We want a palletizing robot for mid-size warehouses: an arm on its own pedestal, with a vacuum gripper. It must find cartons by camera and read their labels from a reader post beside the pedestal. Customers now stack by hand and have little floor to spare, so everything on the floor must fit in 1.4 by 1.4 m. We plan 600 a year. It's a middle-priced machine: buyers compare quotes, but a stopped line costs them more than the robot.

The flange has to carry 180 kg, tool included, at 3,195 mm reach. Pallets are 1,200 by 800 mm, long side facing the robot, with their middle 2 m from its turning axis. The gripper must reach carton tops from 0.35 to 2.0 m above the floor. It should swing at least 180° each way, at 90°/s or faster, turn a carton at 200°/s, and repeat within 0.5 mm. Cartons always stay level. A 25 kg carton must hold even if only the gripper's edge catches it. If power or air fails, nothing may drop.

Tools bolt to an ISO 9409-1 flange with a 125 mm bolt circle. The site gives 400 V three-phase, air at 6 bar and a C25/30 concrete floor; servo amplifiers and safety circuit sit in our existing cabinet. Halls run from 0 to 55 °C with dust and hosing, so IP65. Service crews lift the robot off its pedestal with a small forklift: forks 140 by 50 mm, robot under 1,300 kg.

The designer's answer:

## What the pallet decides

The cup lips hang 474 mm below the wrist axis, and the shoulder lies 675 mm above the robot's base. Standing on the floor, the arm fails at the top layer. The wrist must rise 1,799 mm above the shoulder, but an upright 1,350 mm link and a 1,220 mm arm raised by 20° give only 1,767 mm. On a 1.4 m pedestal the bottom layer fails: the wrist must sink 1,251 mm, and the arm reaches only 1,102 mm down. A pedestal of 1,020 mm serves both.

At the lowest carton the flange covers radii of about 1.27 to 2.69 m. The pallet needs 1.6 to 2.47 m.

## Main choices

| Question | Chosen | Rejected, and why |
|---|---|---|
| Axes | Five; the controller keeps the flange level with A5 | A forearm roll adds a 22 kg drive. At 1.5 m from the shoulder it costs 0.32 kN m for a motion that level cartons never use |
| Levelling | Motor on A5 | Parallel rods add pivots along both links. The payload loads A5 with only 180 × 9.81 × 0.28 = 0.49 kN m, which a small motor holds |
| Shoulder help | Gas-charged hydraulic cylinder | A coil spring of the same force stores about 11 kJ and weighs nearly 60 kg at 700 MPa |
| A1 and A6 drives | Motor beside the axis, spur stage, hollow reducer | A motor on the axis blocks the way for cables |
| Standing | Sixteen bonded M16 anchors | Weight alone resists 1,423 × 9.81 × 0.575 = 8 kN m; the A2 drive alone can put 19 kN m into the column |

## Torque, axis by axis

| Axis | Reduction | Load | Drive, rated / peak | Speed |
|---|---|---|---|---|
| A1 | 4.2 × 52 | inertia; payload alone 180 × 3.195² = 1,840 kg m² | 6.5 / 16 kN m | 105°/s |
| A2 | 250 | 10.7 kN m at full reach | 7.6 / 19 kN m | 107°/s |
| A3 | 220 | 180 × 9.81 × 1.5 = 2.6 kN m, plus about 1.5 for arm and wrist | 6.1 / 14 kN m | 114°/s |
| A5 | 140 | payload 0.49 kN m, plus the wrist's own weight | 1.1 / 2.8 kN m | 173°/s |
| A6 | 4 × 25 | inertia | 0.8 / 2 kN m | 242°/s |

Of the 10.7 kN m on A2, the payload makes 180 × 9.81 × 2.845 = 5.0; the links are an estimate. The drive can't hold this alone for long. The cylinder has a 60 mm bore and a 30 mm rod, so 173 bar pulls 36.7 kN. On a 198 mm lever that is 7.3 kN m, and the motor keeps 3.4.

A1 to A3 share one motor size, A5 and A6 a smaller one. The fastest, A2, runs at 107 / 6 × 250 = 4,460 rpm, under its 4,500 limit. Each reducer's own angular-contact bearings carry its joint. Its carrier screws hold more than the peak torque by friction.

## Stops that allow more than a full turn

A fixed lug and stop can't allow ±185°. So the lug takes a loose ring along, whose tooth meets a 100 mm buffer at 186° either way. A full-speed overrun is estimated at 245 kN on the buffer, so the anvil that stands over a fork slot has a hollow heel, which spreads the blow to both of the slot's walls. A2 and A3 have 46 mm buffers for slow overruns only.

## Castings, plates and turned pieces

Iron goes where stiffness counts and aluminium where weight hangs far out. At 600 a year, patterns and core boxes pay; metal dies of this size don't. Sand casting asks for draft, for openings that hold the cores, and for stock on machined faces.

| Pieces | Material | Process |
|---|---|---|
| Base, column, link arm | ductile iron | sand cast, milled |
| Arm, wrist body, two cable boxes | aluminium A356 | sand cast, milled |
| Tool flange, balancer pins and cap | alloy steel 42CrMo4 | turned, drilled |
| Gears and pinions | case-hardening steel 16MnCr5 | turned, hobbed, hardened, ground |
| Cable tubes, balancer eyes | steel C45 | turned; seal tracks hardened |
| Balancer manifold | steel C45 | sawn, milled |
| Barrel | structural steel S355 | tube, threaded, honed |
| Gland, piston | ductile iron | turned from bar |
| Balancer rod, guide posts | hardened shaft steel | ground, chromed |
| Stop ring, dog, cheeks, A5 pressure ring | wear steel 450 HB | plasma or laser cut; stop parts welded |
| Legs, rails, feet, gussets | mild steel S235 | sawn or laser cut, welded |
| Top pads | structural steel S355 | plasma cut, welded, milled together |
| Gripper plates, adapter | aluminium 6061-T6 | laser cut or turned, drilled |
| Box lid, connector panel | aluminium 5052-H32 | laser cut |
| Chamber frame, sensor post | aluminium 6063-T6 | sawn profile |
| Gaskets; chamber fillers | rubber NBR; foam | die cut; laser cut |

Under the A5 carrier screws a 5 mm steel ring spreads the heads' load on the aluminium arm. Reducers, motors, accumulators, ball bushes, cups, camera and reader are bought.

## Gripping a carton by its edge

Fifty-four 52 mm cups hold 70 N each and shut themselves when uncovered. The end row of six holds 420 N against the carton's 245 N. That row lies 232 mm off centre, and a carton centred under it tilts the gripper with 57 N m, or 14 on each of four ball bushes. With an allowance for acceleration I reckon with 19, against their rating of 26. The cup frame floats by 12 mm to meet uneven cartons. Two foam boards fill most of the chamber, so there is less air to pump out at each pick. The valve sucks without current, and non-return valves keep the vacuum if the air fails.

## Cables through the turning axes

The cable set rises through an 82 mm liner in A1, runs inside the link arm and follows the arm to the wrist. The conduit through A1 swivels in its two clamps. A1 twists the lines by 185° over 1.25 m, or 148° a metre; the motor cables are specified for 149. At A6 a rotary feed-through takes air, bus and Ethernet, so nothing twists there.

## Assembly and service

1. Weld, machine and anchor the pedestal.
2. Fit the A1 reducer and cable tube to the column, bolt the base on from below, and set both on the pedestal's pins.
3. Add the A2 reducer, the column's motors, link arm, arm and wrist.
4. Fit the gripper, then the cable set.
5. Fit the balancer empty; fill it and the gearboxes last.

The input seals of A2, A3 and A5 sit under their motors and are changed with only the motor off. The brake leaves with the motor, so a bolt-on lock must hold the axis first. That need is still missed: on A2 the lock has to hold both ways, since the balancer can also lift the empty arm, and where it bolts onto the castings has to be worked out.

## Check against the brief

- **180 kg at 3,195 mm:** met. 350 + 1,350 cos 5° + 1,220 + 280 = 3,195 mm, with A2 relying on the balancer.
- **Carton tops from 0.35 to 2.0 m, always level:** met over the whole pallet. A5 needs about −107 to −18° of its −125 to 20°. The controller must keep A2 and A3 together within A5's 173°/s.
- **Swing and speed:** met by gearing, ±185°, 105 and 242°/s. Cycle time, and the life of the A1 cables at both ends of the swing, are to be tested.
- **0.5 mm repeatability:** to be tested. The A1 spur stage's 0.3 mm of backlash gives 0.3 / 126 / 52 × 3,195 = 0.15 mm at full reach. The reducer's lost motion adds 0.93 mm per arc minute, so a limit for it has to be set.
- **25 kg at the gripper's edge:** missed. The last row pulls hard enough, but a single row of cups resists little tilt when the carton's centre hangs outside it: at a lip radius of 26 mm it peels off beyond 420 × 26 / 245 − 26 = 19 mm. The gripper needs a driven fork under the carton that stays shut without air or current, hung from the carrier plate to spare the ball bushes; it costs payload and cycle time, and its way in has to be worked out.
- **Nothing drops:** met for the arm. Every motor has a brake, and that of A2 holds 50 × 250 = 12.5 kN m, enough even without the balancer. How long porous cartons keep the vacuum is to be tested; the fork must hold them beyond that.
- **Floor space:** met. The feet span 1,150 mm, and with the post and its reader arm the depth is about 1.24 m.
- **Forklift:** met. Slots are 166 by 82 mm; the weight budget is 1,093 kg, and the pieces may come out about 5% over.
- **Flange, 400 V, 6 bar:** met for flange and motors: eleven M10 and a pin hole on 125 mm, windings for 400 V. Whether the ejector gets its 6 bar through 7.7 m of hose with a 6 mm bore is to be worked out; if not, the hose must be wider.
- **C25/30 floor:** the anchors are specified for it; their hold is to be tested.
- **Camera and label reading:** both fitted; recognition is to be tested.
- **0 to 55 °C:** to be tested. The balancer is estimated to reach 257 bar in a fast hot move, and its bursting disc opens only at 330 bar, so cylinder and manifold are rated for 330. The barrel then bears 33 × (37.5² + 30²) / (37.5² − 30²) = 150 MPa of its 355. Each cylinder is proof-tested with its manifold at 1.43 × 330 = 472 bar of oil, with plugs in place of disc, gauge and accumulators, and then gets new seals.
- **IP65:** to be tested. The base is open below, but only jacketed lines and earth points lie there; its connectors sit in a gasketed box, whose grommets are rated IP65 and IP67. The arm's hollow is open and drains; a tube shuts the A3 drive off from it. Motors and their plugs, panel connectors, solenoid valve, vacuum switch, camera, ring light and code reader have no IP rating specified yet and need one.
- **Few stopped lines:** not shown. The life of reducers and balancer must be calculated for a daily cycle count, which the buyer has yet to give.
- **Price:** not costed; parts and castings have to be priced before release.

Weak spots that stay open:

- After a full-speed crash on A1, the stop and base must be inspected; the heel is estimated at 310 MPa, so an iron grade that yields above that must be set, or the heel thickened. The blow also loads the A1 case joint with 245 × 0.34 = 83 kN m, where friction holds only 41 × 452 / 300 = 62: it needs shear pins.
- Software limits must prevent such crashes on A2 and A3. They must be safety-rated and stop the arm short of its buffers, which may cost speed near the limits. Whether the existing cabinet can do that with one resolver per motor is to be checked.
- The A1 cable twist has almost no margin, and some cable loops bend tighter than cable makers advise. This calls for cables rated for more twist, and for wider loops.
- Several milled and drilled edges need deburring by hand.

## Cartons can still fall

The model below doesn't yet have the carton fork, the axis locks, the shear pins on A1 or the safe limits. All four hold up its release.

design.py (build123d, millimetres) builds the pieces and their assembly, and ends with product, the parts list, where each made piece names the folder of its shop programs. Its other words: bodies: what moves as one, the first standing still; joins: how the copies of a body hold; joints: a tree, each at 0 in the pose drawn; flexible: thin and springy; stops: copies that meet at the end of a range; loops: pins that close a linkage; couples: gears, screws, belts and cables; followers: pushed along until they touch; springs: their two ends; order: each copy with the way it comes from, and how far; show: about six seconds of the product at work; stands: false if it is held, hung or bolted down; mounted: what a wall, door or bench holds; pushed: stays until it is moved on; yearly: how many are made in a year; spec: the ratings, loads, sizes and flows of such a product; drives: what moves each axis; tools: tool points with their payload; unit: two parts of one bought reducer or screw; harnesses: wires and cables with their ends, holds and runs, cut to length; tolerances: datums, sizes and fits that matter, by piece. Part 1 of 6:

FILE: design.py
"""Five-axis palletizing robot, 180 kg and 3,195 mm reach, on a pedestal, with a vacuum gripper and a sensor post."""
import math
from bisect import bisect
from collections import namedtuple
from functools import cache
from itertools import accumulate
from types import SimpleNamespace as Sizes

from build123d import *


# ---- Axes. In each link x is forward, y left and z up; the link arm alone has z outward, along its two axes.
PEDESTAL_H = 1020
SHOULDER_X, SHOULDER_Z = 350, 675
LINK_L, ARM_L = 1350, 1220
WRIST_X, WRIST_DROP = 280, 250
ANGLE = {"A1": 1, "A2": -139, "A3": 146.5, "A5": -7.5, "A6": 5}
RANGE = {"A1": (-185, 185), "A2": (-140, -5), "A3": (0, 155), "A5": (-125, 20), "A6": (-350, 350)}
STOCK = 4  # on the machined faces of castings

# ---- Base
BASE_W, BASE_CORNER_R, BASE_PLATE_Z, BASE_FOOT_H, BASE_FOOT_W = 830, 160, 32, 14, 200
BASE_H, BASE_DECK_Z, BASE_WALL = 222, 190, 14
BASE_CONE = [(380, 24), (345, 44), (312, 84), (258, 98), (232, 135), (214, 196), (206, BASE_H + STOCK)]  # radius, height
BASE_ROOM = [(336, -40), (336, 28), (302, 70), (248, 85), (217, 130), (198, BASE_DECK_Z - STOCK)]
WING_FOOT, WING_TOP, WING_H = [(212, 408), (310, 150)], [(92, 392), (186, 150)], 194  # outer and inner corner of a wing
WING_ROOM = [([(a, y), (-a, y), (-b, 160), (b, 160)], z) for a, y, b, z in ((232, 386, 318, -40), (96, 380, 172, 172))]
TUNNEL_Y, TUNNEL_Z, TUNNEL_W, TUNNEL_H = 290, 134, 166, 82  # fork slots
TOWER_ANGLE, TOWER_R, TOWER_H = 155, 343, 332
PORT_X, PORT_Y, PORT_Z, PORT_W, PORT_H = -418, -20, 106, 170, 136  # seat of the junction box

# ---- Trailing stop of A1. The reducer's lug takes a ring along by its dog, until at 186 degrees either way the ring's tooth meets a buffer.
# An overrun at full speed and load brings 6.6 kJ: the brake takes 2, and the buffer the rest in 59 mm and with 245 kN
NECK_D, STOP_Z, STOP_T, STOP_RING_R, STOP_SECTOR_R = 400, 197, 30, 228, 276
TOOTH_ANGLE, TOOTH_W, CHEEK_T, STOP_SWING = 207, 48, 15, 16.25
DOG_R, DOG_W, DOG_H = 247, 40, 60
A1_BUFFER = Sizes(d=100, h=100, m=16, stud=25, r=340, z=232, angle=23, back=104)  # its seat lies that far behind a radius at that angle from the tooth
# The anvil over the right fork slot stands in a heel, which spreads the blow over the slot's roof to both its walls: plan, corner radius, z
ANVIL_HEEL = [([(-112, -312), (-72, -246), (30, -234), (90, -300), (66, -386), (-92, -386)], 20, 186), ([(-126, -322), (-96, -280), (-34, -284), (6, -320), (-10, -378), (-116, -378)], 16, 228),
              ([(-130, -330), (-104, -296), (-88, -306), (-76, -320), (-96, -340), (-126, -356)], 6, 276)]
HEEL_ROOM = [(116, 46, -52, 165), (72, 28, -70, 222)]  # the slot's core hollows it: length, width, x, z
HEEL_ROOM_Y = -333

# ---- Column
COLUMN_Z, COLUMN_R, DECK_Z = 335, 244, 400
A1_MOTOR_ANGLE, A1_MOTOR_R, A1_MOTOR_Z = 140, 156, 385
A2_MOTOR_Y = 45
MOUTH_R, MOUTH_Y, MOUTH_LEAN = 175, 150, (0.2, 0.33)  # the mouth falls away forward and upward
# The cowl round the A2 axis: angle, radius at the reducer, radius and y of the crease.
COWL = [(0, 208, 210, 72), (30, 208, 210, 55), (60, 208, 210, 48), (90, 208, 212, 55), (120, 210, 217, 80), (150, 218, 236, 125), (175, 228, 300, 172),
        (195, 240, 385, 200), (210, 270, 455, 214), (220, 320, 470, 222), (231, 345, 400, 205), (243, 340, 335, 160), (270, 245, 250, 132), (300, 212, 218, 112), (330, 208, 210, 90)]
PIVOT_X, PIVOT_Z, BALANCER_Y = -445, 600, -255
# Rows of the lofts: x, y0, y1, z0, z1, fullness, height of the widest line.
SPINE = [(-516, 14, 66, 526, 674, 5, 600), (-435, 6, 58, 508, 677, 5, 592), (-350, -26, 28, 446, 679, 6, 562), (-250, -70, -18, 385, 682, 7, 533), (-150, -96, -50, 352, 688, 7, 520),
         (0, -104, -58, 345, 712, 7, 528), (70, -96, -40, 345, 742, 7, 543), (130, -82, 16, 345, 780, 6, 562), (200, -56, 40, 345, 800, 6, 572)]
# A brace carries the pivot boss into the spine, and a flat heel spreads the spine's lower edge over the rim of the foot
PIVOT_BRACE = [(-430, -150, 10, 580, 620, 3), (-385, -128, 10, 580, 620, 3), (-340, -92, 0, 580, 620, 3), (-290, -74, -20, 580, 620, 3), (-215, -76, -45, 586, 614, 3)]
SPINE_HEEL = [(-345, -14, 20, 450, 470, 2.5, 460), (-300, -46, 18, 408, 438, 2.5, 423), (-265, -76, 22, 378, 410, 2.5, 394), (-238, -100, 36, 362, 394, 2.5, 378), (-205, -112, 16, 366, 398, 2.5, 382), (-170, -100, -30, 372, 396, 2.5, 384)]
HAUNCH = [(10, -130, -70, 356, 396, 2.6, 376), (100, -188, -20, 340, 441, 2.6, 384), (180, -150, 30, 340, 452, 2.8, 394), (250, -108, 36, 372, 457, 3.2, 418), (300, -94, 30, 398, 458, 3.6, 430), (351, -86, 22, 420, 458, 4, 440)]
PASSAGE = (109, 566, 106, 288)  # y, z, width, height of the cable way from the bowl
CHIN_ROOM = [(200, 30, 176, 414, 500, 3, 457), (270, 28, 166, 428, 500, 3, 464), (330, 34, 142, 448, 484, 3, 466), (376, 44, 116, 466, 486, 3, 476)]
HAUNCH_ROOM = [(88, -128), (160, -132), (256, -70), (256, 70), (152, 70), (140, -24), (84, -66)]
ROOT_ROOM = [(98, -72), (152, -54), (166, -10), (172, 80), (142, 80), (136, -14), (98, -48)]
CHAMBER_D, CHAMBER_H = 396, 31  # oil room of the A1 spur stage
PIVOT_FACE_Y, PIVOT_FACE_R = -218, 51

# ---- Link arm
LINK_FOOT_Z, LINK_HEAD_Z, LINK_PARTING, LINK_WALL, LINK_RIM_Z = 110, 125, 214, 18, 200
LINK_ROWS = [(-202, -202, 202, 146, 290, (4.5, 4)), (10, -202, 202, 140, 320, (4.5, 4)), (130, -196, 196, 134, 330, (4.5, 4)), (260, -174, 174, 146, 332, (4.2, 3.4)), (450, -146, 146, 176, 330, (4, 2.8)),
             (700, -130, 130, 184, 318, (4, 2.6)), (950, -127, 127, 172, 298, (4, 2.9)), (1180, -135, 135, 148, 266, (4, 3.6)), (1340, -142, 142, 140, 240, (4, 4)), (1492, -142, 142, 146, 232, (4, 4))]
LINK_FLUTE = [(130, -20, 20, 340, 380, 2), (300, -44, 44, 324, 380, 2), (550, -44, 44, 318, 374, 2), (720, -36, 36, 311, 364, 2), (880, -20, 20, 312, 350, 2)]
LINK_FOOT_R, LINK_HEAD_R = 190, 134
FOOT_POCKET_R, FOOT_FLOOR_Z, HEAD_POCKET_R, HEAD_FLOOR_Z = 165, 140, 118, 150
EAR_X, EAR_Y, EAR_R, EYE_ROOM_R = -20, 200, 50, 82  # boss of the balancer's pin, and the room round its eye
LINK_BOSSES, LINK_PAD_X, LINK_CORE_HOLE = [(x, y) for x in (330, 460) for y in (-80, 80)], 930, (900, 52)
RIM_LUG_ANGLE, HEAD_NUB = -133, [(132, -24), (166, 0), (132, 24)]
HEAD_TABS = Sizes(angles=(-50, 55), span=30, r=172, pcd=318, pitch=6.5, z=(170, 190), hole=11)  # take the screws of optional stops that shorten the range of A3

# ---- End stops of A2 and A3. Software limits end the travel; the buffers cushion a slow overrun, and the lugs bear the drives' peak torque: 79 kN on A2, 70 kN on A3.
# Behind its head each lug runs out into the hub in a tail. Rows: degrees behind the head, outer radius, and how far along the axis lie its tip, the end of its crest, and its foot.
A2_LUG_R, A2_LUGS = 240, [(-86, -1, 52), (50, 1, 75)]  # angle on the link, the way its buffer looks, z of the buffer
A3_LUG_R, A3_LUG_Y, A3_LUGS = 200, -72, [(160, 1), (-5, -1)]
LUG_T, LUG_W, LUG_OVER = 44, 50, 27
A2_LUG_ROOT, A2_TAIL = (172, 106, 198), [(18, 240, 76, 130, 197), (42, 188, 114, 150, 192)]  # root: inner radius, crest and foot of the head
A3_LUG_ROOT, A3_TAIL = (140, 22, -66), [(17, 208, 70, 8, -60), (38, 166, 22, -8, -40)]
A3_TOE = [(-3, 218, 42, 20, -60), (7, 188, 31, 6, -54), (22, 165, 21, -8, -40)]  # blends the rear lug in under its buffer
# The link arm's wedge that the A3 buffers meet, and the rib behind it: their distances from the axis, the wedge's half width, z
A3_WEDGE = [(179, 216, 246, 36, 52), (175, 220, 250, 39, 58), (175, 220, 250, 39, 100), (174, 221, 262, 62, 124), (173, 222, 296, 96, 150), (172, 223, 320, 106, 168)]
A3_WEDGE_TAPER, A3_RIB_T, A3_NOTCH_R = 15, 26, 232  # the taper sets its flanks square to the buffers

# ---- Arm
ARM_SEAT_Y, A3_MOTOR_Y, ARM_NOSE_Y, ARM_WALL = -20, 84, -60, 12
ARM_HUB_R, ARM_MOTOR_PAD_R, ARM_NOSE_PAD_R = 168, 120, 83
ARM_ROWS = [(-176, -12, 70, -176, 176, 4), (10, -14, 88, -176, 176, 4), (200, -44, 98, -158, 158, 3.8), (350, -84, 92, -138, 138, 3.6), (600, -120, 55, -118, 118, 3.5),
            (850, -150, 5, -110, 110, 3.5), (1050, -170, -48, -116, 116, 3.8), (1210, -178, -70, -120, 120, 4), (1340, -174, -72, -120, 120, 4)]
ARM_RIDGE = [(240, 86, 94, -5, 5, 2), (350, 82, 96, -8, 8, 2), (600, 45, 60, -11, 11, 2), (750, 15, 23, -7, 7, 2)]
ARM_KEEL = [(125, -19, 11, -170, -134, 2, -152), (250, -40, 4, -157, -123, 2, -140), (400, -56, -20, -138, -110, 2, -124), (560, -68, -48, -118, -106, 2, -112)]  # the rib that runs forward from the prong
NOSE_POCKET_R, NOSE_FLOOR_Y, NOSE_HOLE = 67, -82, (28, -92)
ARM_PADS = [(585, -124, 54), (1028, -174, 50)]  # pairs on the right side: x, y of their faces, z either way
# The plates under the A3 reducer and motor run out into the side walls (radius, z from their seats), and a tube round the shaft ties them together
REDUCER_PLATE, MOTOR_PLATE, SHAFT_TUBE = [(176, -34), (200, -10), (290, 36)], [(120, -27), (146, -16), (220, 8)], (58, 88)
ARM_CORE_HOLE = (215, 34, 80, 34)  # angle round A3, y, length and width; it also drains the hollow

# ---- Wrist body
WRIST_SEAT_Y, A5_MOTOR_Y, WRIST_HUB_R = 25, 80, 103
DRUM_R, DRUM_TOP, DRUM_BOTTOM = 132, -84, -190
A6_MOTOR_Y, A6_MOTOR_Z = 100, -80
WRIST_NECK = [(-20, 31, 73, -92, 92, 5, 0), (50, 30, 76, -116, 78, 5, -19), (120, 27, 96, -158, 6, 5, -76), (185, 16, 128, -178, -62, 5, -120), (270, 10, 152, -182, -94, 5, -138)]
WRIST_CHAMBER_D, WRIST_CHAMBER_H = 176, 86  # oil room of the A6 spur stage

# ---- Drives
# Cycloidal reducers. z runs from the seat of the case to the output face at "length"; "bore" takes the main bearings
REDUCER = {
    "A1": Sizes(flange=488, t=100, pcd=452, n=18, m=16, grip=39, screw=60, spigot=424, sunk=8, body=488, end=100, length=113, start=14, bore=400, out_pcd=300, out_n=18, out_m=16, out_grip=32, out_screw=55, pilot=160, input=128, ratio=52),
    "A2": Sizes(flange=416, t=30, pcd=386, n=24, m=12, grip=30, screw=50, spigot=356, sunk=10, body=360, end=106, length=110, start=-8, bore=336, out_pcd=270, out_n=18, out_m=16, out_grip=30, out_screw=55, pilot=200, input=50, ratio=250),
    "A3": Sizes(flange=336, t=24, pcd=310, n=24, m=10, grip=20, screw=40, spigot=284, sunk=8, body=288, end=101, length=105, start=-6, bore=266, out_pcd=200, out_n=24, out_m=12, out_grip=25, out_screw=45, pilot=140, input=50, ratio=220),
    "A5": Sizes(flange=202, t=18, pcd=182, n=16, m=8, grip=14, screw=30, spigot=164, sunk=6, body=164, end=81, length=85, start=-4, bore=150, out_pcd=110, out_n=16, out_m=10, out_grip=27, out_screw=45, pilot=70, input=30, ratio=140),
    "A6": Sizes(flange=258, t=36, pcd=224, n=12, m=8, grip=14, screw=30, spigot=194, sunk=38, body=258, end=36, length=38, start=-36, bore=178, out_pcd=102, out_n=12, out_m=10, out_grip=11, out_screw=25, pilot=82, input=86, ratio=25)}
# Their screws are class 12.9 on degreased faces (M8 37, M10 74, M12 129, M16 319 N m): the carriers hold 41, 37, 20, 5 and 3.5 kN m by friction.
PRESSURE_RING = Sizes(bore=90, d=128, t=5)  # spreads the A5 screws on the aluminium, to 120 MPa
PILOT_H, ECCENTRIC, CORD = 5, 1.5, 2
A1_POCKET = (34, 34)  # width and height of a bolt pocket
A1_LUG, A1_NUBS = [(225, -26), (280, -21), (280, 21), (225, 26)], (-20, -40)  # the stop lug, and two nubs under the case
A1_DOWEL = Sizes(d=10, length=24, slot=14, at=Pos(REDUCER["A1"].pcd / 2, 0, 0))  # clocks the lug to the column in a radial slot, as the spigot centres it
# Sockets of the motors and their angled plugs; "axis" is the height of the cable over the socket
M17, M23, M40 = Sizes(d=17, y=20, back=34, grip=21, reach=62, axis=14), Sizes(d=23, y=-20, back=78, grip=26, reach=72, axis=14), Sizes(d=40, y=-24, back=74, grip=44, reach=92, axis=25)
# Servo motors. z runs from the flange to the end cap. The shaft has six splines to ISO 14 as far as "shoulder"
LARGE = Sizes(side=174, length=228, t=16, pcd=200, m=12, screw=35, spigot=130, sunk=4, shaft=32, root=26, tooth=6, shoulder=14, reach=48, centre=(12, 28), journal=35, bearing=72, bore=162, rotor=112,
              sockets={"power": M40, "resolver": M17}, flutes=(-34, 0, 34))
SMALL = Sizes(side=104, length=230, t=14, pcd=115, m=8, screw=25, spigot=95, sunk=3, shaft=20, root=16, tooth=4, shoulder=18, reach=40, centre=(6, 16), journal=25, bearing=47, bore=90, rotor=58,
              sockets={"power": M23, "resolver": M17}, flutes=())
MOTOR = {"A1": LARGE, "A2": LARGE, "A3": LARGE, "A5": SMALL, "A6": SMALL}
# Tooth-wound stators with short end windings. At the 16 kPa that a shut motor's air gap gives for long, rotors of 112 x 120 and 58 x 122 give 37.8 and 10.3 N m
STACK_Z, STACK_BACK, END_WINDING = 27, 81, 8  # the stack begins that far from the flange, and ends that far from the end cap
SOCKET_H, SHAFT_END_ROOM = 16, 3
# Play on each flank of the splines. The pinions of A1 and A6 are centred by their bores and clamped by their bolts; on the other axes it takes up the offset between the registers of motor and reducer.
SPLINE_PLAY = {"A1": 0.08, "A2": 0.08, "A3": 0.12, "A5": 0.08, "A6": 0.08}
PLUG_TURN = {"A1": (80, 130), "A2": (45, 45), "A3": (-60, -95), "A5": (20, 20), "A6": (20, 20)}  # how the angled plugs are set; 0 looks at the flange
# Spur stages that leave the middle of A1 and A6 free for cables
STAGE = {"A1": Sizes(module=3, pinion=20, wheel=84, width=22, web=11, z=-3, bore=116, recess=160, pcd=138, m=8, screw=20, tube=100, pinion_w=35, pinion_z=-49, washer=5),
         "A6": Sizes(module=2, pinion=20, wheel=80, width=16, web=8, z=-66, bore=82, recess=116, pcd=96, m=5, screw=16, tube=70, pinion_w=28, pinion_z=-46, washer=2)}
# All four gears are case-hardened: their flanks bear 1,500 MPa, and see up to 950 when speeding up.
BACKLASH = 0.05  # off the teeth of each gear, in modules: 0.3 mm on A1 and 0.2 on A6, of which the seats' tolerances take 0.18 and 0.15 at most
SEAL = {"A1": (100, 120, 12), "A2": (50, 72, 8), "A3": (50, 72, 8), "A5": (30, 47, 7), "A6": (70, 90, 10)}
# Each motor's flange has a seat for a shaft seal. Those of A1 and A6, whose shafts stand in the oil rooms, take one: it is pressed in over a sleeve that covers splines and shoulder
LARGE.seal, SMALL.seal = (LARGE.journal, 52, 7), (SMALL.journal, 35, 6)
SEAL_SQUEEZE, SEAL_PRESS, TUBE_PCD = 0.6, 0.3, 122
INPUT_LEAD = (1.8, 5)  # depth and length of the cone that leads a seal onto a reducer's input, ISO 6194
FLANGE_D, FLANGE_T, FLANGE_PCD, FLANGE_RECESS, PASSAGE_D = 160, 22, 125, 80, 60  # ISO 9409-1-125-11-M10
BUFFER = Sizes(d=46, h=32, m=10, stud=15)
GAUGE_L, GAUGE_GAP, HOLDER, HOLDER_PITCH = 66, 3, (45, 18), 28  # stem of a zeroing gauge, the air under it, and the bar that carries it on A1 and A6

# ---- Turned pieces: steps (diameter, z where it ends) outside and inside, from z = 0; grooves and bore_grooves (diameter, z0, z1); threads (male, diameter, pitch, z0, z1);
# leads {diameter: length}: cones of 15 degrees that lead a seal on
Turning = namedtuple("Turning", "outside inside grooves edge threads bore_grooves leads", defaults=((), (), 0.8, (), (), {}))
A1_TUBE = Turning([(140, 8), (100.9, 26), (100, 195)], [(90, 195)], [(97.8, 14, 17)], edge=1, leads={100: 11})
TUBE_LINER = Turning([(90.1, 120), (100, 135)], [(82, 135)], edge=1.5)  # keeps the trunk's conduit off the steel and its hardened rim
A6_TUBE = Turning([(78.09, 5.8), (70.9, 20), (70, 158)], [(PASSAGE_D, 158)], [(67.8, 11, 14)], edge=1, leads={70: 8})
LIP_TRACK = 50  # so much of each tube's end is induction-hardened and plunge-ground
TOOL_FLANGE = Turning([(FLANGE_D, FLANGE_T)], [(FLANGE_RECESS, 7), (PASSAGE_D, 11), (78, 16.5), (REDUCER["A6"].pilot, FLANGE_T)])
ADAPTER = Turning([(79.9, 5), (FLANGE_D, 25), (FLANGE_RECESS - 0.04, 31)], [(PASSAGE_D, 31)])
GEAR_BLANK = {a: Turning([(s.module * (s.wheel + 2), s.width)], [(s.bore, s.web), (s.recess, s.width)], edge=0.5) for a, s in STAGE.items()}
PINION_BLANK = {a: Turning([(s.module * (s.pinion + 2), s.pinion_w)], [(23, sunk)] * (sunk > 0) + [(MOTOR[a].root + 0.02, s.pinion_w)], edge=0.5)
                for a, s in STAGE.items() for sunk in [-MOTOR[a].reach - 1 - s.pinion_z]}

# ---- Counterbalancer, along z from its pivot. Oil on the rod side is filled to 115 bar at 20 C against 1.4 l of nitrogen with the link arm upright.
# The 208 mm of stroke to A2 = -5 raise it to 173 bar, which takes 7,300 N m off the drive, and to 257 bar (55 kN) in a fast move at 55 C.
# A bursting disc opens at 330 bar (70 kN), under the 350 of the accumulators; the brake of A2 then holds alone. Cap and stud are tightened to 90 kN
BURSTING_BAR = 330  # cylinder and manifold are rated for it
EYE_FLAT, EYE_W, STUD_D, STUD_L, BARREL_Z, BARREL_L, MANIFOLD = 64, 40, 20, 23, 78, 298, (260, 90, 50)
ROD_D, ROD_L, ACCUMULATOR_X, DIAL_X, OIL_WAY, LONG_WAY, PORT_SUNK = 30, 408, 105, 75, 8.5, 9, 1
EYE_BEARING = Sizes(bore=40, d=80, w=28, race=60)  # sealed spherical rollers: 98 kN against a pull of 24 to 55 kN
EYE = Turning([(136, EYE_W)], [(72, 6), (EYE_BEARING.d - 0.04, EYE_W)], edge=1, bore_grooves=[(83.5, 34, 36.65)])
CYLINDER_CAP = Turning([(STUD_D, STUD_L), (75, 37), (64, 55)], grooves=[(STUD_D - 2.3, 19, STUD_L), (61, 37, 41)], edge=1.5, threads=[(True, STUD_D, 1.5, 0, 20), (True, 64, 2, 40.5, 55)])
# The barrel's front thread and the gland's nose are short, so that the piston runs free until the front buffer of A2 has stopped the link arm
REAR_THREAD, FRONT_THREAD = (0, 20), (BARREL_L - 14, BARREL_L)
BARREL = Turning([(75, BARREL_L)], [(64, REAR_THREAD[1]), (61.8, REAR_THREAD[1] + 1), (60, FRONT_THREAD[0] - 1), (61.8, FRONT_THREAD[0]), (64, BARREL_L)], edge=0.4,
                 threads=[(False, 64, 2, *span) for span in (REAR_THREAD, FRONT_THREAD)], leads={60: 3})
GLAND_RINGS, GLAND_GALLERY = [(55.2, 2.5, 6.5), (59.2, 32, 36), (59.2, 66, 70)], (56, 46, 56)  # one O-ring seals in the barrel, two in the manifold
GLAND = Turning([(59.9, 13), (64, 76), (88, 88), (46, 100)], [(40, 59), (30.4, 95), (36, 100)], [*GLAND_RINGS, GLAND_GALLERY], threads=[(True, 64, 2, 13, 28)],
                bore_grooves=[(33, 63, 72.7), (40, 78, 86), (38, 93, 97)])  # for guide ring, rod seal and wiper
# The manifold's bore (radius, z): cones of 15 degrees lead the O-rings in, and through the gallery that keeps them off the edges of the oil ways
BORE_R, GALLERY_R = 32.03, 33.5
GLAND_BORE = [(BORE_R, 14.5), (GALLERY_R, 20), (GALLERY_R, 30), (BORE_R, 35.5), (BORE_R, 46), (33, 49.7), (33.3, MANIFOLD[2])]
ROD, ROD_STUD_L = Turning([(ROD_D, ROD_L)], leads={ROD_D: 4}), 50
PISTON = Turning([(59.92, 20), (38, 36)], [(26, 16), (17.5, 26), (30.05, 36)], [(50, 6, 14)], bore_grooves=[(33.2, 29.5, 32.5)])
# A pin's flange is held down by eight screws of class 12.9 (37 N m) with 38 MPa; the pull's moment takes 25 off at its rim, so the fit carries only shear
PIN_FLANGE = Sizes(d=96, t=14, pcd=74, n=8, m=8, screw=25, grip=5.5)
PIN_SHANK_L = 50
PIVOT_PIN = Turning([(50.06, PIN_SHANK_L), (PIN_FLANGE.d, PIN_SHANK_L + PIN_FLANGE.t), (48, 73), (EYE_BEARING.bore, 100.5)], edge=1)
BELLOWS = Sizes(root=38, d=72, folds=12, wall=1.2, cuff=12, cuff_t=2.5)  # its wall is 400 mm long, and is stretched to 280
CLIP = Sizes(w=7, t=0.8, bite=0.4)  # ear clips crimp the cuffs onto gland and rod

# ---- Boxes and cable clamps
CONVERTER_BOX = Sizes(w=150, h=200, depth=48, mount=(70, 168), boss=4)
JUNCTION_BOX = Sizes(w=PORT_W, h=PORT_H, depth=70, mount=(100, 104), boss=0)
BOX_WALL, BOX_FLOOR, BOX_STOCK, BOX_SCREW_IN, LID_T = 6, 7, 3, 10, 4
GASKET_T, GASKET_SET = 1.2, 1  # free and squeezed
BOARD, BOARD_X, BOARD_HOLES, STANDOFF_H, GLAND_PITCH, GLAND_Z = (76, 152), 22, (68, 144), 8, 23, 25
GLANDS, HEADER_X = ["A1", "A2", "A3", "A5", "A6", "data"], -29
PANEL = {"motor": (0, 17), "data": (-56, -30), "tool": (-24, -30), "camera": (1, -30), "air": (29, -30), "earth": (58, -30)}
# Grommets seal the cables in the junction box's floor, all but one behind their connectors.
MOTOR_GROMMET = Sizes(bore=32, d=44, rim=48, places=[PANEL["motor"]])
CABLE_GROMMET = Sizes(bore=8.4, d=16, rim=18, places=[*(PANEL[name] for name in ("data", "tool", "camera", "air")), (56, 12)])
CLAMP = {"Trunk": Sizes(bore=76, h=45, pitch=102, m=8, grip=34, screw=45), "Large": Sizes(bore=45, h=34, pitch=70, m=8, grip=34, screw=45), "Medium": Sizes(bore=37, h=28, pitch=58, m=8, grip=34, screw=45),
         "Small": Sizes(bore=21, h=20, pitch=44, m=6, grip=22, screw=30), "Mini": Sizes(bore=17.5, h=20, pitch=38, m=6, grip=22, screw=30)}
CLAMP_W = 30
SWIVEL = Sizes(bore=67, rim=82, rim_w=4, play=0.3)  # grips the trunk's conduit, and turns in its clamp

# ---- Pedestal and sensor post
PEDESTAL_W, TUBE, TUBE_WALL, TUBE_R = 850, 120, 8, 12
FOOT_W, FOOT_T, PAD_W, PAD_T, RAIL_Z = 300, 20, 180, 29, (240, 931)
PAD_EDGE = 1.5  # the pads' chamfer is more than their plasma-cut edges stray
GUSSET, GUSSET_T = (110, 185), 12
ANCHORS = [(120, 120), (120, -115), (-115, 120), (70, 70)]  # from the middle of a foot, outward
BASE_BOLTS, BASE_PIN = [(376, 290), (290, 376)], 335
POST_X, POST_Y, POST_W, POST_L, POST_FOOT = -50, -560, 80, 1300, (180, 12)
READER_ARM = [(0, 0, 0), (0, -30, 0), (-105, -30, 14), (-225, -5, -62)]  # its joints, from the slot of the post
READER_Z, READER_CABLES_D, POST_TIES = 1236, 10.5, (1160, 850, 550, 160)

# ---- Gripper, z from the tool flange
CARRIER, CARRIER_Z = (350, 300, 15), -20
FRAME, FRAME_Z, PROFILE = (550, 390), -153, 30
PLATE, GUIDES, FLOAT = (536, 376, 8), (290, 240), 12
CUPS, CUP_PITCH, CUP_D, CUP_H, G14 = (9, 6), (58, 60), 52, 41, (13.16, 1.337)
# The float rolls in long ball bushes: a carton under the end row of cups tilts each with 19 N m. Recesses in the lid place the posts, and the bushes are tightened last, on the posts
BUSH, GUIDE_D, GUIDE_SUNK, SHIM_T = Sizes(d=32, flange=54, t=8, pcd=43, above=44, below=36), 20, 2, 1
FILLER_T, FILLER_GAP = 15, 2  # two boards leave only that gap in the chamber: with the cups, 2.4 l are pumped down at a pick
SHELF, CAMERA, CAMERA_Y, RING_LIGHT_D = (200, 270, 8), (440, 80, 68), 330, 190
EJECTOR, EJECTOR_XY, VALVE_XY, IO_BOX_XY = (40, 70, 92), (228, -45), (55, 228), (10, 300)
BLOW_OFF, BLOW_OFF_XY, EJECTOR_PORT = (80, 34, 32), (-215, 150), 25
FEED = Sizes(d=56, flange=78, t=4, pcd=70, neck=30, length=195, ports=26, stay=222)  # rotary feed-through in the passage of A6, z from under the adapter

# ---- Where the links stand
BASE = Pos(0, 0, PEDESTAL_H) * Rot(0, 0, -90)
COLUMN = BASE * Rot(0, 0, ANGLE["A1"])
SHOULDER = COLUMN * Pos(SHOULDER_X, 0, SHOULDER_Z) * Rot(0, ANGLE["A2"], 0)
LINK = SHOULDER * Rot(90, 0, 0)
ARM = SHOULDER * Pos(LINK_L, 0, 0) * Rot(0, ANGLE["A3"], 0)
WRIST = ARM * Pos(ARM_L, 0, 0) * Rot(0, ANGLE["A5"], 0)
TOOL = WRIST * Pos(WRIST_X, 0, -WRIST_DROP) * Rot(0, 0, ANGLE["A6"])
HERE = Location()
UP, DOWN, LEFT, RIGHT, FORE, AFT = HERE, Rot(180, 0, 0), Rot(-90, 0, 0), Rot(90, 0, 0), Rot(0, 90, 0), Rot(0, -90, 0)  # the way a seat's z looks

# ---- Seats, each in its own casting, with z out of the metal
A1_SEAT = Pos(0, 0, COLUMN_Z) * DOWN
A2_SEAT = Pos(SHOULDER_X, 0, SHOULDER_Z) * RIGHT
A3_SEAT = Pos(0, ARM_SEAT_Y, 0) * RIGHT
A5_SEAT = Pos(0, WRIST_SEAT_Y, 0) * RIGHT
A6_SEAT = Pos(WRIST_X, 0, DRUM_BOTTOM) * DOWN
A1_MOTOR_SEAT = Rot(0, 0, A1_MOTOR_ANGLE) * Pos(A1_MOTOR_R, 0, A1_MOTOR_Z)
A2_MOTOR_SEAT = Pos(SHOULDER_X, A2_MOTOR_Y, SHOULDER_Z) * LEFT * Rot(0, 0, 90)
A3_MOTOR_SEAT = Pos(0, A3_MOTOR_Y, 0) * LEFT * Rot(0, 0, 180)
A5_MOTOR_SEAT = Pos(0, A5_MOTOR_Y, 0) * LEFT * Rot(0, 0, -90)
A6_MOTOR_SEAT = Pos(WRIST_X, A6_MOTOR_Y, A6_MOTOR_Z) * Rot(0, 0, 180)
TOWER = Rot(0, 0, TOWER_ANGLE) * Pos(TOWER_R, 0, 0)
STOP_RING_SEAT, DOG_SEAT = Rot(0, 0, TOOTH_ANGLE) * Pos(0, 0, STOP_Z), Rot(0, 0, TOWER_ANGLE) * Pos(DOG_R, 0, STOP_Z + DOG_H / 2) * FORE
ANVILS = {side: Rot(0, 0, TOOTH_ANGLE + side * A1_BUFFER.angle) * Pos(A1_BUFFER.r, side * A1_BUFFER.back, A1_BUFFER.z) * Rot(-side * 1.5, 0, 0) for side in (-1, 1)}  # they lean by their draft
A1_BUFFERS = [at * (RIGHT if side > 0 else LEFT) for side, at in ANVILS.items()]
PORT = Pos(PORT_X, PORT_Y, PORT_Z) * AFT * Rot(0, 0, -90)
A2_BUFFERS = [Rot(0, 0, a) * Pos(A2_LUG_R, 0, z) * (LEFT if way > 0 else RIGHT) for a, way, z in A2_LUGS]
A3_BUFFERS = [Pos(0, A3_LUG_Y, 0) * RIGHT * Rot(0, 0, a) * Pos(A3_LUG_R, 0, 0) * (LEFT if way > 0 else RIGHT) for a, way in A3_LUGS]
SEAT = {"A1": A1_SEAT, "A2": A2_SEAT, "A3": A3_SEAT, "A5": A5_SEAT, "A6": A6_SEAT}
MOTOR_SEAT = {"A1": A1_MOTOR_SEAT, "A2": A2_MOTOR_SEAT, "A3": A3_MOTOR_SEAT, "A5": A5_MOTOR_SEAT, "A6": A6_MOTOR_SEAT}
OUTPUT_SEAT = {"A1": Pos(0, 0, BASE_H), "A2": Pos(0, 0, LINK_FOOT_Z) * DOWN, "A3": Pos(LINK_L, 0, LINK_HEAD_Z) * DOWN, "A5": Pos(ARM_L, ARM_NOSE_Y, 0) * LEFT, "A6": Pos(0, 0, FLANGE_T)}
PRESSURE_RING_SEAT = OUTPUT_SEAT["A5"] * Pos(0, 0, PRESSURE_RING.t - REDUCER["A5"].out_grip) * DOWN
# The tubes' seals sit in the roofs of the oil rooms. Those of the inputs sit under the motors: they go in last, in sight, and are changed with only the motor off.
SEAL_SEAT = {"A1": A1_SEAT * Pos(0, 0, -CHAMBER_H), "A6": A6_SEAT * Pos(0, 0, -WRIST_CHAMBER_H), **{a: MOTOR_SEAT[a] * Pos(0, 0, -MOTOR[a].sunk - 1) for a in ("A2", "A3", "A5")}}
SEAL_DEPTH = {a: width + (0.3 if a in STAGE else 6) for a, (_, _, width) in SEAL.items()}
FRAME_OF = {"base": BASE, "column": COLUMN, "link arm": LINK, "arm": ARM, "wrist": WRIST, "flange": TOOL}
HOUSING = {"A1": "column", "A2": "column", "A3": "arm", "A5": "wrist", "A6": "wrist"}  # the link that carries motor and reducer case
OUTPUT = {"A1": "base", "A2": "link arm", "A3": "link arm", "A5": "arm", "A6": "flange"}
PIVOT = Pos(PIVOT_X, PIVOT_FACE_Y, PIVOT_Z) * RIGHT
EAR = Pos(EAR_X, EAR_Y, -PIVOT_FACE_Y)
TOWER_TOP = TOWER * Pos(0, 0, TOWER_H)
CONVERTER_SEAT = Pos(-55, -114, 575) * RIGHT
WRIST_BLOCK = Pos(106, 54, 54)
BRACKET_SEAT, BRACKET_T, BRACKET_FOOT, BRACKET_H = Pos(WRIST_X, -40, DRUM_TOP), 4, 100, 102
SHELF_Z = CARRIER_Z - CARRIER[2]
# Cable clamps: link, size, seat with x along the cable.
CLAMPS = {
    "base": ("base", "Trunk", Pos(-275, PORT_Y, 146) * DOWN),
    "tail": ("column", "Trunk", Pos(-425, 80, 640) * LEFT * Rot(0, 0, 150)),
    "spine": ("column", "Small", Pos(-285, 15, 560) * LEFT * Rot(0, 0, -55)),
    "keel": ("column", "Large", Pos(-392, 14, 442) * DOWN * Rot(0, 0, 70)),
    "deck": ("column", "Large", Pos(-20, -160, DECK_Z + 4) * Rot(0, 0, -16)),
    "foot": ("link arm", "Large", Pos(45, -30, 236) * Rot(0, 0, 10)),
    "head": ("link arm", "Large", Pos(1150, 15, 192) * Rot(0, -12, 0)),
    "elbow": ("arm", "Large", Pos(345, -100, 78) * RIGHT),
    "middle": ("arm", "Large", Pos(660, -138, 20) * Rot(0, 0, -7) * RIGHT * Rot(0, 0, -10)),
    "nose": ("arm", "Large", Pos(930, -168, -5) * Rot(0, 0, -8) * RIGHT),
    "A3": ("arm", "Small", Pos(175, 98, 100) * LEFT * Rot(0, 0, 90)),
    "neck": ("wrist", "Mini", Pos(188, -18, -70) * Rot(0, 0, 90)),
    "passage": ("wrist", "Medium", BRACKET_SEAT * Pos(0, 0, BRACKET_H - 12) * LEFT * Rot(0, 0, 90)),
    "side": ("wrist", "Medium", BRACKET_SEAT * Pos(0, -BRACKET_FOOT, BRACKET_H - 34) * RIGHT * Rot(0, 0, 60)),
    "shelf": ("flange", "Mini", Pos(0, 170, SHELF_Z - SHELF[2]) * DOWN * Rot(0, 0, -90))}
OIL_PLUGS = [("column", Pos(-132, -120, DECK_Z + 3)), ("column", Pos(0, 2 - COLUMN_R, COLUMN_Z + 20) * RIGHT * Pos(40, 0, -5)), ("column", A2_MOTOR_SEAT * Pos(112, 0, 0)), ("column", A2_MOTOR_SEAT * Pos(-112, 0, 0)),
             ("wrist", A5_MOTOR_SEAT * Pos(66, 0, 0)), ("wrist", A5_MOTOR_SEAT * Pos(-66, 0, 0)), ("wrist", Pos(WRIST_X + 68, 0, DRUM_TOP - 1)), ("wrist", Pos(WRIST_X, 2 - DRUM_R, -138) * RIGHT)]
CASE_PLUGS = {axis: [Rot(0, 0, a) * Pos(REDUCER[axis].body / 2 - 0.5, 0, z) * FORE for a in angles] for axis, z, angles in (("A1", 62, [180]), ("A3", 50, [90, 240]))}
ARM_PAD_SEATS, NOSE_TIP = [Pos(x, y, side * z) * RIGHT for x, y, z in ARM_PADS for side in (-1, 1)], Pos(ARM_ROWS[-1][0], -125, 0) * FORE
ARM_PRONG, COLUMN_LUGS = Pos(120, -4, -222) * DOWN, [Rot(0, 0, a) * Pos(COLUMN_R - 3, 0, 374) for a in (-52, 118)]
A2_LUG_TIPS, A3_LUG_TIP = [Rot(0, 0, a) * Pos(A2_LUG_R, -way * LUG_T / 2, z - LUG_OVER) * DOWN for a, way, z in A2_LUGS], Pos(LINK_L - A3_NOTCH_R, 0, A3_WEDGE[0][-1]) * DOWN
# Zeroing: at these angles, one axis at a time, the feeler of a gauge drops into a notch in the neighbouring link
ZERO = {"A1": 0, "A2": -90, "A3": 120, "A5": -90, "A6": 0}
NOTCH = {"A1": Rot(0, 0, TOWER_ANGLE) * Pos(COLUMN_R, 0, TOWER_H + HOLDER[1] / 2) * FORE * Rot(0, 0, 90), "A2": A2_LUG_TIPS[1], "A3": A3_LUG_TIP,
         "A5": Pos(ARM_L - 122, A5_MOTOR_Y - GAUGE_L - GAUGE_GAP, 0) * LEFT, "A6": Pos(0, FLANGE_D / 2, FLANGE_T / 2) * LEFT}
NOTCHED_LINK = {"A1": Rot(0, 0, ZERO["A1"]), "A2": Pos(SHOULDER_X, 0, SHOULDER_Z) * Rot(0, ZERO["A2"], 0) * RIGHT, "A3": Rot(0, -ZERO["A3"], 0) * Pos(-LINK_L, 0, 0) * RIGHT,
                "A5": Rot(0, -ZERO["A5"], 0) * Pos(-ARM_L, 0, 0), "A6": Pos(WRIST_X, 0, -WRIST_DROP) * Rot(0, 0, ZERO["A6"])}  # as it then stands to the gauge's link
GAUGE_LINK = {"A1": "base", "A2": "column", "A3": "arm", "A5": "wrist", "A6": "wrist"}
GAUGE = {a: NOTCHED_LINK[a] * at * Pos(0, 0, GAUGE_L + GAUGE_GAP) for a, at in NOTCH.items()}
HOLDER_SCREWS, HOLDER_SPACER_L = [Pos(side * HOLDER_PITCH / 2, HOLDER[1] / 2, -7) * LEFT for side in (-1, 1)], WRIST_DROP + DRUM_BOTTOM - (FLANGE_T + HOLDER[1]) / 2
# Earth points, spot-faced and left bare; each takes one lead.
EARTH_BOSS_D = 28
EARTH = {"base in": ("base", Pos(-255, -115, 62) * DOWN * Rot(0, 0, -130)), "base out": ("base", Pos(-262, 80, 62) * DOWN * Rot(0, 0, 95)),
         "column in": ("column", Pos(-165, -102, 448) * RIGHT * Rot(0, 0, 180)), "column out": ("column", Pos(-125, -104, 448) * RIGHT),
         "link in": ("link arm", Pos(60, 70, FOOT_FLOOR_Z + 8) * Rot(0, 0, -50)), "link out": ("link arm", Pos(-50, -50, FOOT_FLOOR_Z + 8) * Rot(0, 0, 135)), "arm in": ("arm", Pos(320, -84, -17) * RIGHT * Rot(0, 0, 40))}

# ---- The counterbalancer looks from its pivot at the link arm's ear
ROD_EYE = (COLUMN.inverse() * LINK * Pos(EAR_X, EAR_Y, -BALANCER_Y)).position
BALANCER_L = math.hypot(ROD_EYE.X - PIVOT_X, ROD_EYE.Z - PIVOT_Z)
BALANCER = COLUMN * Pos(PIVOT_X, BALANCER_Y, PIVOT_Z) * Rot(0, -math.degrees(math.atan2(ROD_EYE.Z - PIVOT_Z, ROD_EYE.X - PIVOT_X)), 0) * FORE
MANIFOLD_Z = BARREL_Z + BARREL_L
ROD_Z = BALANCER_L - EYE_FLAT - ROD_L
GLAND_AT = MANIFOLD_Z + MANIFOLD[2] - GLAND.outside[1][1]
BELLOWS_Z = GLAND_AT + GLAND.outside[2][1]
BELLOWS_L = ROD_Z + ROD_L - BELLOWS_Z - ROD.leads[ROD_D]

# ---- Screws, ISO 4762: pitch, clearance hole, head, key. Those of the reducers and the base are tightened to torque; all others take thread lock, which also seals the two A1 motor screws that end in the oil room.
THREAD = {3: (0.5, 3.4, 5.5, 2.5), 4: (0.7, 4.5, 7, 3), 5: (0.8, 5.5, 8.5, 4), 6: (1, 6.6, 10, 5), 8: (1.25, 9, 13, 6), 10: (1.5, 11, 16, 8), 12: (1.75, 13.5, 18, 10), 16: (2, 17.5, 24, 14), 20: (2.5, 22, 30, 17), 24: (3, 26, 36, 19)}


# ======== Ways of shaping
def rod(d, z0, z1, at=HERE):
    return Solid.make_cylinder(d / 2, abs(z1 - z0)).moved(at * Pos(0, 0, min(z0, z1)))


def outline(points, r=0, z=0):
    """A flat face through the points, its corners rounded by r."""
    face = Face(Wire.make_polygon([(x, y, z) for x, y in points]))
    return face.fillet_2d(r, face.vertices()) if r else face


def oblong(w, h, r=0, z=0):
    return outline([(-w / 2, -h / 2), (w / 2, -h / 2), (w / 2, h / 2), (-w / 2, h / 2)], r, z)


def circle(d):
    return Face(Wire.make_circle(d / 2))


def slab(w, h, z0, z1, at=HERE, r=0, edge=0):
    """A block with upright corners of radius r, and an edge radius round its face at z1."""
    block = Solid.extrude(oblong(w, h, r, z0), (0, 0, z1 - z0))
    if edge:
        block = block.fillet(edge, block.edges().group_by(Axis.Z)[-1 if z1 > z0 else 0])
    return block.moved(at)


def turned(profile, at=HERE):
    """A solid of revolution about z from corners (radius, z) or (radius, z, corner radius)."""
    face = Face(Wire.make_polygon([(p[0], 0, p[1]) for p in profile]))
    for r, z, round_by in (p for p in profile if len(p) > 2):
        face = face.fillet_2d(round_by, [face.vertices().sort_by_distance((r, 0, z))[0]])
    return Solid.revolve(face, 360, Axis.Z).moved(at)


def ring(bore, d, z0, z1, at=HERE):
    return turned([(bore / 2, z0), (d / 2, z0), (d / 2, z1), (bore / 2, z1)], at)


def eased(rows, steps, count):
    """Rows of numbers at even steps, on curves that pass through the given ones and never overshoot them."""
    rates = [[(v - u) / h for u, v in zip(a, b)] for a, b, h in zip(rows, rows[1:], steps)]
    slopes = [rates[0], *([2 * p * q / (p + q) if p * q > 0 else 0 for p, q in zip(a, b)] for a, b in zip(rates, rates[1:])), rates[-1]]
    out = []
    for i in range(count):
        s, k = i * sum(steps) / (count - 1), 0
        while k < len(steps) - 1 and s > steps[k]:
            s, k = s - steps[k], k + 1
        t, h = s / steps[k], steps[k]
        out.append([(1 + 2 * t) * (1 - t) ** 2 * a + t * (1 - t) ** 2 * h * p + t * t * (3 - 2 * t) * b + t * t * (t - 1) * h * q for a, b, p, q in zip(rows[k], rows[k + 1], slopes[k], slopes[k + 1])])
    return out

def section(x, y0, y1, z0, z1, above, below, mid, slope):
    """The outline across x: widest at mid, from where both halves lean in by slope, the draft. above, below: 2 is an ellipse, 6 nearly square."""
    y, half, edges = (y0 + y1) / 2, (y1 - y0) / 2, []
    for high, power in ((z1 - mid, above), (z0 - mid, below)):
        lean = min(slope * abs(high), 0.6 * half)
        turns = [k * math.pi / 400 for k in range(401)]
        rise = [abs(math.sin(t)) ** (2 / power) if 0 < k < 400 else 0 for k, t in enumerate(turns)]
        fine = [(y + (half - lean * r) * math.copysign(abs(math.cos(t)) ** (2 / power), math.cos(t)), mid + high * r) for t, r in zip(turns, rise)]
        run = [0, *accumulate(math.dist(a, b) for a, b in zip(fine, fine[1:]))]
        spots = [(bisect(run, s := run[-1] * k / 12) - 1, s) for k in range(1, 12)]
        points = [fine[0], *([u + (v - u) * (s - run[i]) / (run[i + 1] - run[i]) for u, v in zip(fine[i], fine[i + 1])] for i, s in spots), fine[-1]]
        ways = [Vector(0, -lean, way * high).normalized() * (run[-1] / 12) for way in (1, -1)]
        edges.append(Edge.make_spline([Vector(x, *p) for p in points], ways, parameters=list(range(13)), scale=False))
    return Wire(edges)


def barrel(row, depth, axis):
    """Rows that close an end over depth, round about "y" or "z"."""
    x, y0, y1, z0, z1, above, below, mid = row
    y, out = (y0 + y1) / 2, []
    for f in (0.12, 0.2, 0.3, 0.4, 0.5, 0.6, 0.7, 0.8, 0.87, 0.93, 0.97, 0.99, 1):
        tip = 1 - (1 - f) ** 4 * 0.9
        fy, fz = (tip, f) if axis == "y" else (f, tip)
        out.append((x + depth * (1 - math.sqrt(1 - f * f)), y + (y0 - y) * fy, y + (y1 - y) * fy, mid + (z0 - mid) * fz, mid + (z1 - mid) * fz, above, below, mid))
    return out


def body(rows, mid=0, wall=0, start=None, end=None, draft=2):
    """A smooth solid along x through the rows; with wall, the room inside it. start and end: (radius, axis) of a round end."""
    rows = [(*r[:5], *(r[5] if isinstance(r[5], tuple) else (r[5], r[5])), r[6] if len(r) > 6 else mid) for r in rows]
    rows = [(x, y0 + wall, y1 - wall, z0 + wall, z1 - wall, *rest) for x, y0, y1, z0, z1, *rest in rows]
    for way, how in ((1, start), (-1, end)):
        if how:
            first, second, *rest = rows[::way]
            shares = [(r[0] - first[0]) / (second[0] - first[0]) for r in barrel(first, way * how[0], how[1])]
            closed = [barrel((first[0], *(u + (v - u) * t ** 2 for u, v in zip(first[1:], second[1:]))), way * how[0], how[1])[k] for k, t in enumerate(shares)]
            rows = [*closed, second, *rest][::way]
    steps = [math.hypot(b[0] - a[0], max(abs(v - u) for u, v in zip(a[1:5], b[1:5]))) for a, b in zip(rows, rows[1:])]
    rows = eased(rows, steps, 40 if start or end else 16)
    near = [(rows[max(k - 1, 0)], rows[min(k + 1, len(rows) - 1)]) for k in range(len(rows))]
    steep = [min(math.hypot(1, max(abs(b[1] - a[1]), abs(b[2] - a[2])) / (b[0] - a[0])), 4) for a, b in near]
    return Solid.make_loft([section(*r, math.tan(math.radians(draft)) * s) for r, s in zip(rows, steep)])


def shell(ribs, angles, rounds):
    """A solid through ribs that stand round it at those angles. A rib is a row of corners, each rounded over its length in rounds; both ends are flat."""
    def softened(rib):
        rib, out = [Vector(*p) for p in rib], []
        for a, corner, b, length in zip(rib, rib[1:], rib[2:], rounds):
            p, q = (corner + (end - corner).normalized() * min(length, 0.46 * (end - corner).length) for end in (a, b))
            out += [p, corner, q]
        return [rib[0], *out, rib[-1]]

    def spans(loop):
        """The four control points of each stretch of a smooth closed curve."""
        n, gaps, slopes = len(loop), [(b - a) % 360 for a, b in zip(angles, angles[1:] + angles[:1])], [Vector()] * len(loop)
        rates = [(loop[(k + 1) % n] - loop[k]) / gaps[k] for k in range(n)]
        for k in list(range(n)) * 6:
            slopes[k] = ((rates[k - 1] * 3 - slopes[k - 1]) * gaps[k] + (rates[k] * 3 - slopes[(k + 1) % n]) * gaps[k - 1]) / (2 * (gaps[k] + gaps[k - 1]))
        return [(loop[k], loop[k] + slopes[k] * gaps[k] / 3, loop[(k + 1) % n] - slopes[(k + 1) % n] * gaps[k] / 3, loop[(k + 1) % n]) for k in range(n)]
    nets = list(zip(*(spans(loop) for loop in zip(*map(softened, ribs)))))
    faces = [Face.make_bezier_surface(net[k:k + rows]) for net in nets for first, rows in ((0, 2), (1, 3)) for k in range(first, len(net) - 1, 3)]
    return Solid(Shell([*faces, *(Face(Wire([Edge.make_bezier(*net[k]) for net in nets])) for k in (0, -1))])).fix()


def around(pcd, n, z=0, at=HERE, first=0.5):
    """Places on a bolt circle; the first lies that share of a pitch from x."""
    return [at * Rot(0, 0, 360 * (k + first) / n) * Pos(pcd / 2, 0, z) for k in range(n)]


def grid(dx, dy, z=0, at=HERE, nx=2, ny=2):
    return [at * Pos(dx * (i - (nx - 1) / 2), dy * (j - (ny - 1) / 2), z) for i in range(nx) for j in range(ny)]


def on_top(places, t):
    return [at * Pos(0, 0, t) for at in places]


def contour(piece, steps, way):
    """The corners (radius, z) of a stepped outside (way 1) or bore (way -1), each open edge chamfered."""
    points, z = [], 0
    for k, (d, end) in enumerate(steps):
        rise = [way * (d - steps[j][0]) / 2 if 0 <= j < len(steps) else 99 for j in (k - 1, k + 1)]
        long, deep = (piece.leads[d], round(piece.leads[d] * math.tan(math.radians(15)), 2)) if d in piece.leads else (piece.edge, piece.edge)
        points += [(d / 2 - way * deep, z), (d / 2, z + long)] if rise[0] > 2 * piece.edge else [(d / 2, z)]
        points += [(d / 2, end - long), (d / 2 - way * deep, end)] if rise[1] > 2 * piece.edge else [(d / 2, end)]
        z = end
    return points


def half_section(piece):
    """What a turned piece is revolved from."""
    bore = contour(piece, piece.inside, -1) or [(0, 0), (0, piece.outside[-1][1])]
    face = outline(contour(piece, piece.outside, 1) + bore[::-1])
    for d, z0, z1 in piece.grooves:
        face -= outline([(d / 2, z0), (d, z0), (d, z1), (d / 2, z1)])
    for d, z0, z1 in piece.bore_grooves:
        face -= outline([(0, z0), (d / 2, z0), (d / 2, z1), (0, z1)])
    return face.face().moved(RIGHT)


# A hole goes into its seat: "drill", "flat" (counterbore or spot face), "ream" or "tap". A cut is a milled round face or recess, round a bore or a boss.
Hole = namedtuple("Hole", "at d depth kind pitch over", defaults=("drill", 0, 0))
Cut = namedtuple("Cut", "name at d depth bore over fit boss", defaults=(0, 0, 0, False, False))


def tapped(places, d, depth, pitch=0):
    return [Hole(at, d, depth, "tap", pitch or THREAD[d][0]) for at in places]


def cleared(places, m, depth):
    return [Hole(at, THREAD[m][1], depth + 1) for at in places]


def spot_faced(places, d, over=STOCK + 2):
    return [Hole(at, d, 0, "flat", over=over) for at in places]


def pilot_drill(hole):
    """Diameter and full depth of the drill that opens a hole."""
    if hole.kind == "tap":
        core = hole.d - hole.pitch
        return (round(core + 0.01, 1) if core < 13 else round(core * 2) / 2), hole.depth + 3 * hole.pitch
    return (round(hole.d - (0.2 if hole.d <= 13 else 0.5), 1), hole.depth + 2) if hole.kind == "ream" else (hole.d, hole.depth)


def machining(features):
    """The metal that holes and cuts take away."""
    tools = []
    for f in features:
        r = f.d / 2
        if isinstance(f, Cut):
            mouth = [(r, -0.8), (r + 0.8, 0)] if f.fit else [(r, f.over)]
            tools.append(turned([(f.bore / 2, -f.depth), (r, -f.depth), *mouth, (f.bore / 2, f.over)], f.at))
            continue
        drill, depth = pilot_drill(f)
        floor = [(0, -depth)] if f.kind == "flat" else [(0, -depth - 0.3 * drill)] + [(drill / 2, -depth), (drill / 2, -f.depth)] * (drill < f.d)
        tools.append(turned([*floor, (r, -f.depth), (r, f.over), (0, f.over)], f.at))
    return tools


def reducer_seat(axis, opening):
    """Face, H7 register and tapped ring for a reducer's case."""
    s, at = REDUCER[axis], SEAT[axis]
    return [Cut(f"{axis} reducer face", at, s.flange + 8, 0, opening, STOCK + 1), Cut(f"{axis} reducer register", at, s.spigot, s.sunk + 0.5, opening, fit=True),
            *tapped(around(s.pcd, s.n, at=at), s.m, s.screw - s.grip + 3)]


def motor_seat(axis, face, over=STOCK + 3):
    s, at = MOTOR[axis], MOTOR_SEAT[axis]
    return [Cut(f"{axis} motor face", at, face, over=over), Cut(f"{axis} motor register", at, s.spigot, s.sunk + 1, fit=True), *tapped(around(s.pcd, 4, at=at), s.m, s.screw - s.t + 4)]


def seal_seats(*axes):
    return [Cut(f"{a} seal seat", SEAL_SEAT[a], SEAL[a][1], SEAL_DEPTH[a], fit=True) for a in axes]


def output_seat(axis, face, opening=0):
    """Face, H7 pilot recess and spot-faced bolt ring for a reducer's carrier; on A5 the heads bear on the pressure ring."""
    s, at = REDUCER[axis], OUTPUT_SEAT[axis]
    heads = [Cut("seat of the pressure ring", PRESSURE_RING_SEAT, PRESSURE_RING.d + 2, over=STOCK + 2)] if axis == "A5" else spot_faced(output_screws(axis), THREAD[s.out_m][2] + 2)
    return [Cut(f"{axis} carrier face", at, face, 0, opening, STOCK + 1), Cut(f"{axis} pilot recess", at, s.pilot, PILOT_H + 0.5, opening, fit=True),
            *cleared(around(s.out_pcd, s.out_n, at=at), s.out_m, s.out_grip + STOCK), *heads]


def output_screws(axis):
    s = REDUCER[axis]
    return [at * DOWN for at in around(s.out_pcd, s.out_n, -s.out_grip, OUTPUT_SEAT[axis])]


def pin_seat(name, at, face, over):
    """Face, H7 bore and tapped ring for a pin of the balancer."""
    s = PIN_FLANGE
    return [Cut(f"{name} face", at, face, over=over), Cut(f"{name} bore", at, 50, PIN_SHANK_L + 2, fit=True), *tapped(around(s.pcd, s.n, at=at), s.m, s.screw - s.grip + 2.5)]


def buffer_holes(s, places):
    return tapped(places, s.m, s.stud + 3)


def clamp_screws(name, z=0):
    _, size, at = CLAMPS[name]
    return grid(0, CLAMP[size].pitch, z, at, 1)


def clamp_holes(*names):
    return [h for name in names for s in [CLAMP[CLAMPS[name][1]]] for h in tapped(clamp_screws(name), s.m, s.screw - s.grip + 2)]


def clamp_pad(name, depth):
    _, size, at = CLAMPS[name]
    return Solid.make_loft([oblong(CLAMP_W + 4 + grow, CLAMP[size].pitch + 24 + grow, 10, z).outer_wire() for grow, z in ((depth / 6, -depth), (0, 0))], ruled=True).moved(at)


def oil_ports(link, depths, on_bosses=0):
    """Oil plugs M16 x 1.5, spot-faced unless they stand on a boss."""
    plugs = [at for on, at in OIL_PLUGS if on == link]
    return [*spot_faced(plugs[on_bosses:], 24), *(Hole(at, 14.5, depth) for at, depth in zip(plugs, depths)), *tapped(plugs, 16, 15, 1.5)]


def gauge_bore(at):
    return [Hole(at, 8.5, GAUGE_L + 1), *tapped([at], 10, 13)]


def gauge_boss(axis):
    return turned([(0, 2 - GAUGE_L), (14, 2 - GAUGE_L, 4), (17, 2, 2), (0, 2)], GAUGE[axis])


def gauge_seat(axis):
    return [*spot_faced([GAUGE[axis]], 24), *gauge_bore(GAUGE[axis])]


def holder_seat(axis, gap=0):
    return tapped([GAUGE[axis] * at * Pos(0, 0, -HOLDER[1] - gap) for at in HOLDER_SCREWS], 6, 14)


def notches(*axes):
    return [Hole(NOTCH[a], 5, 0.5) for a in axes]


def earth_seats(link):
    return [at for on, at in EARTH.values() if on == link]


def earth_bosses(link, depth):
    return [rod(EARTH_BOSS_D, -depth, 2, at) for at in earth_seats(link)]


def earth_points(link):
    return [*spot_faced(earth_seats(link), 30, 3), *tapped(earth_seats(link), 8, 14)]
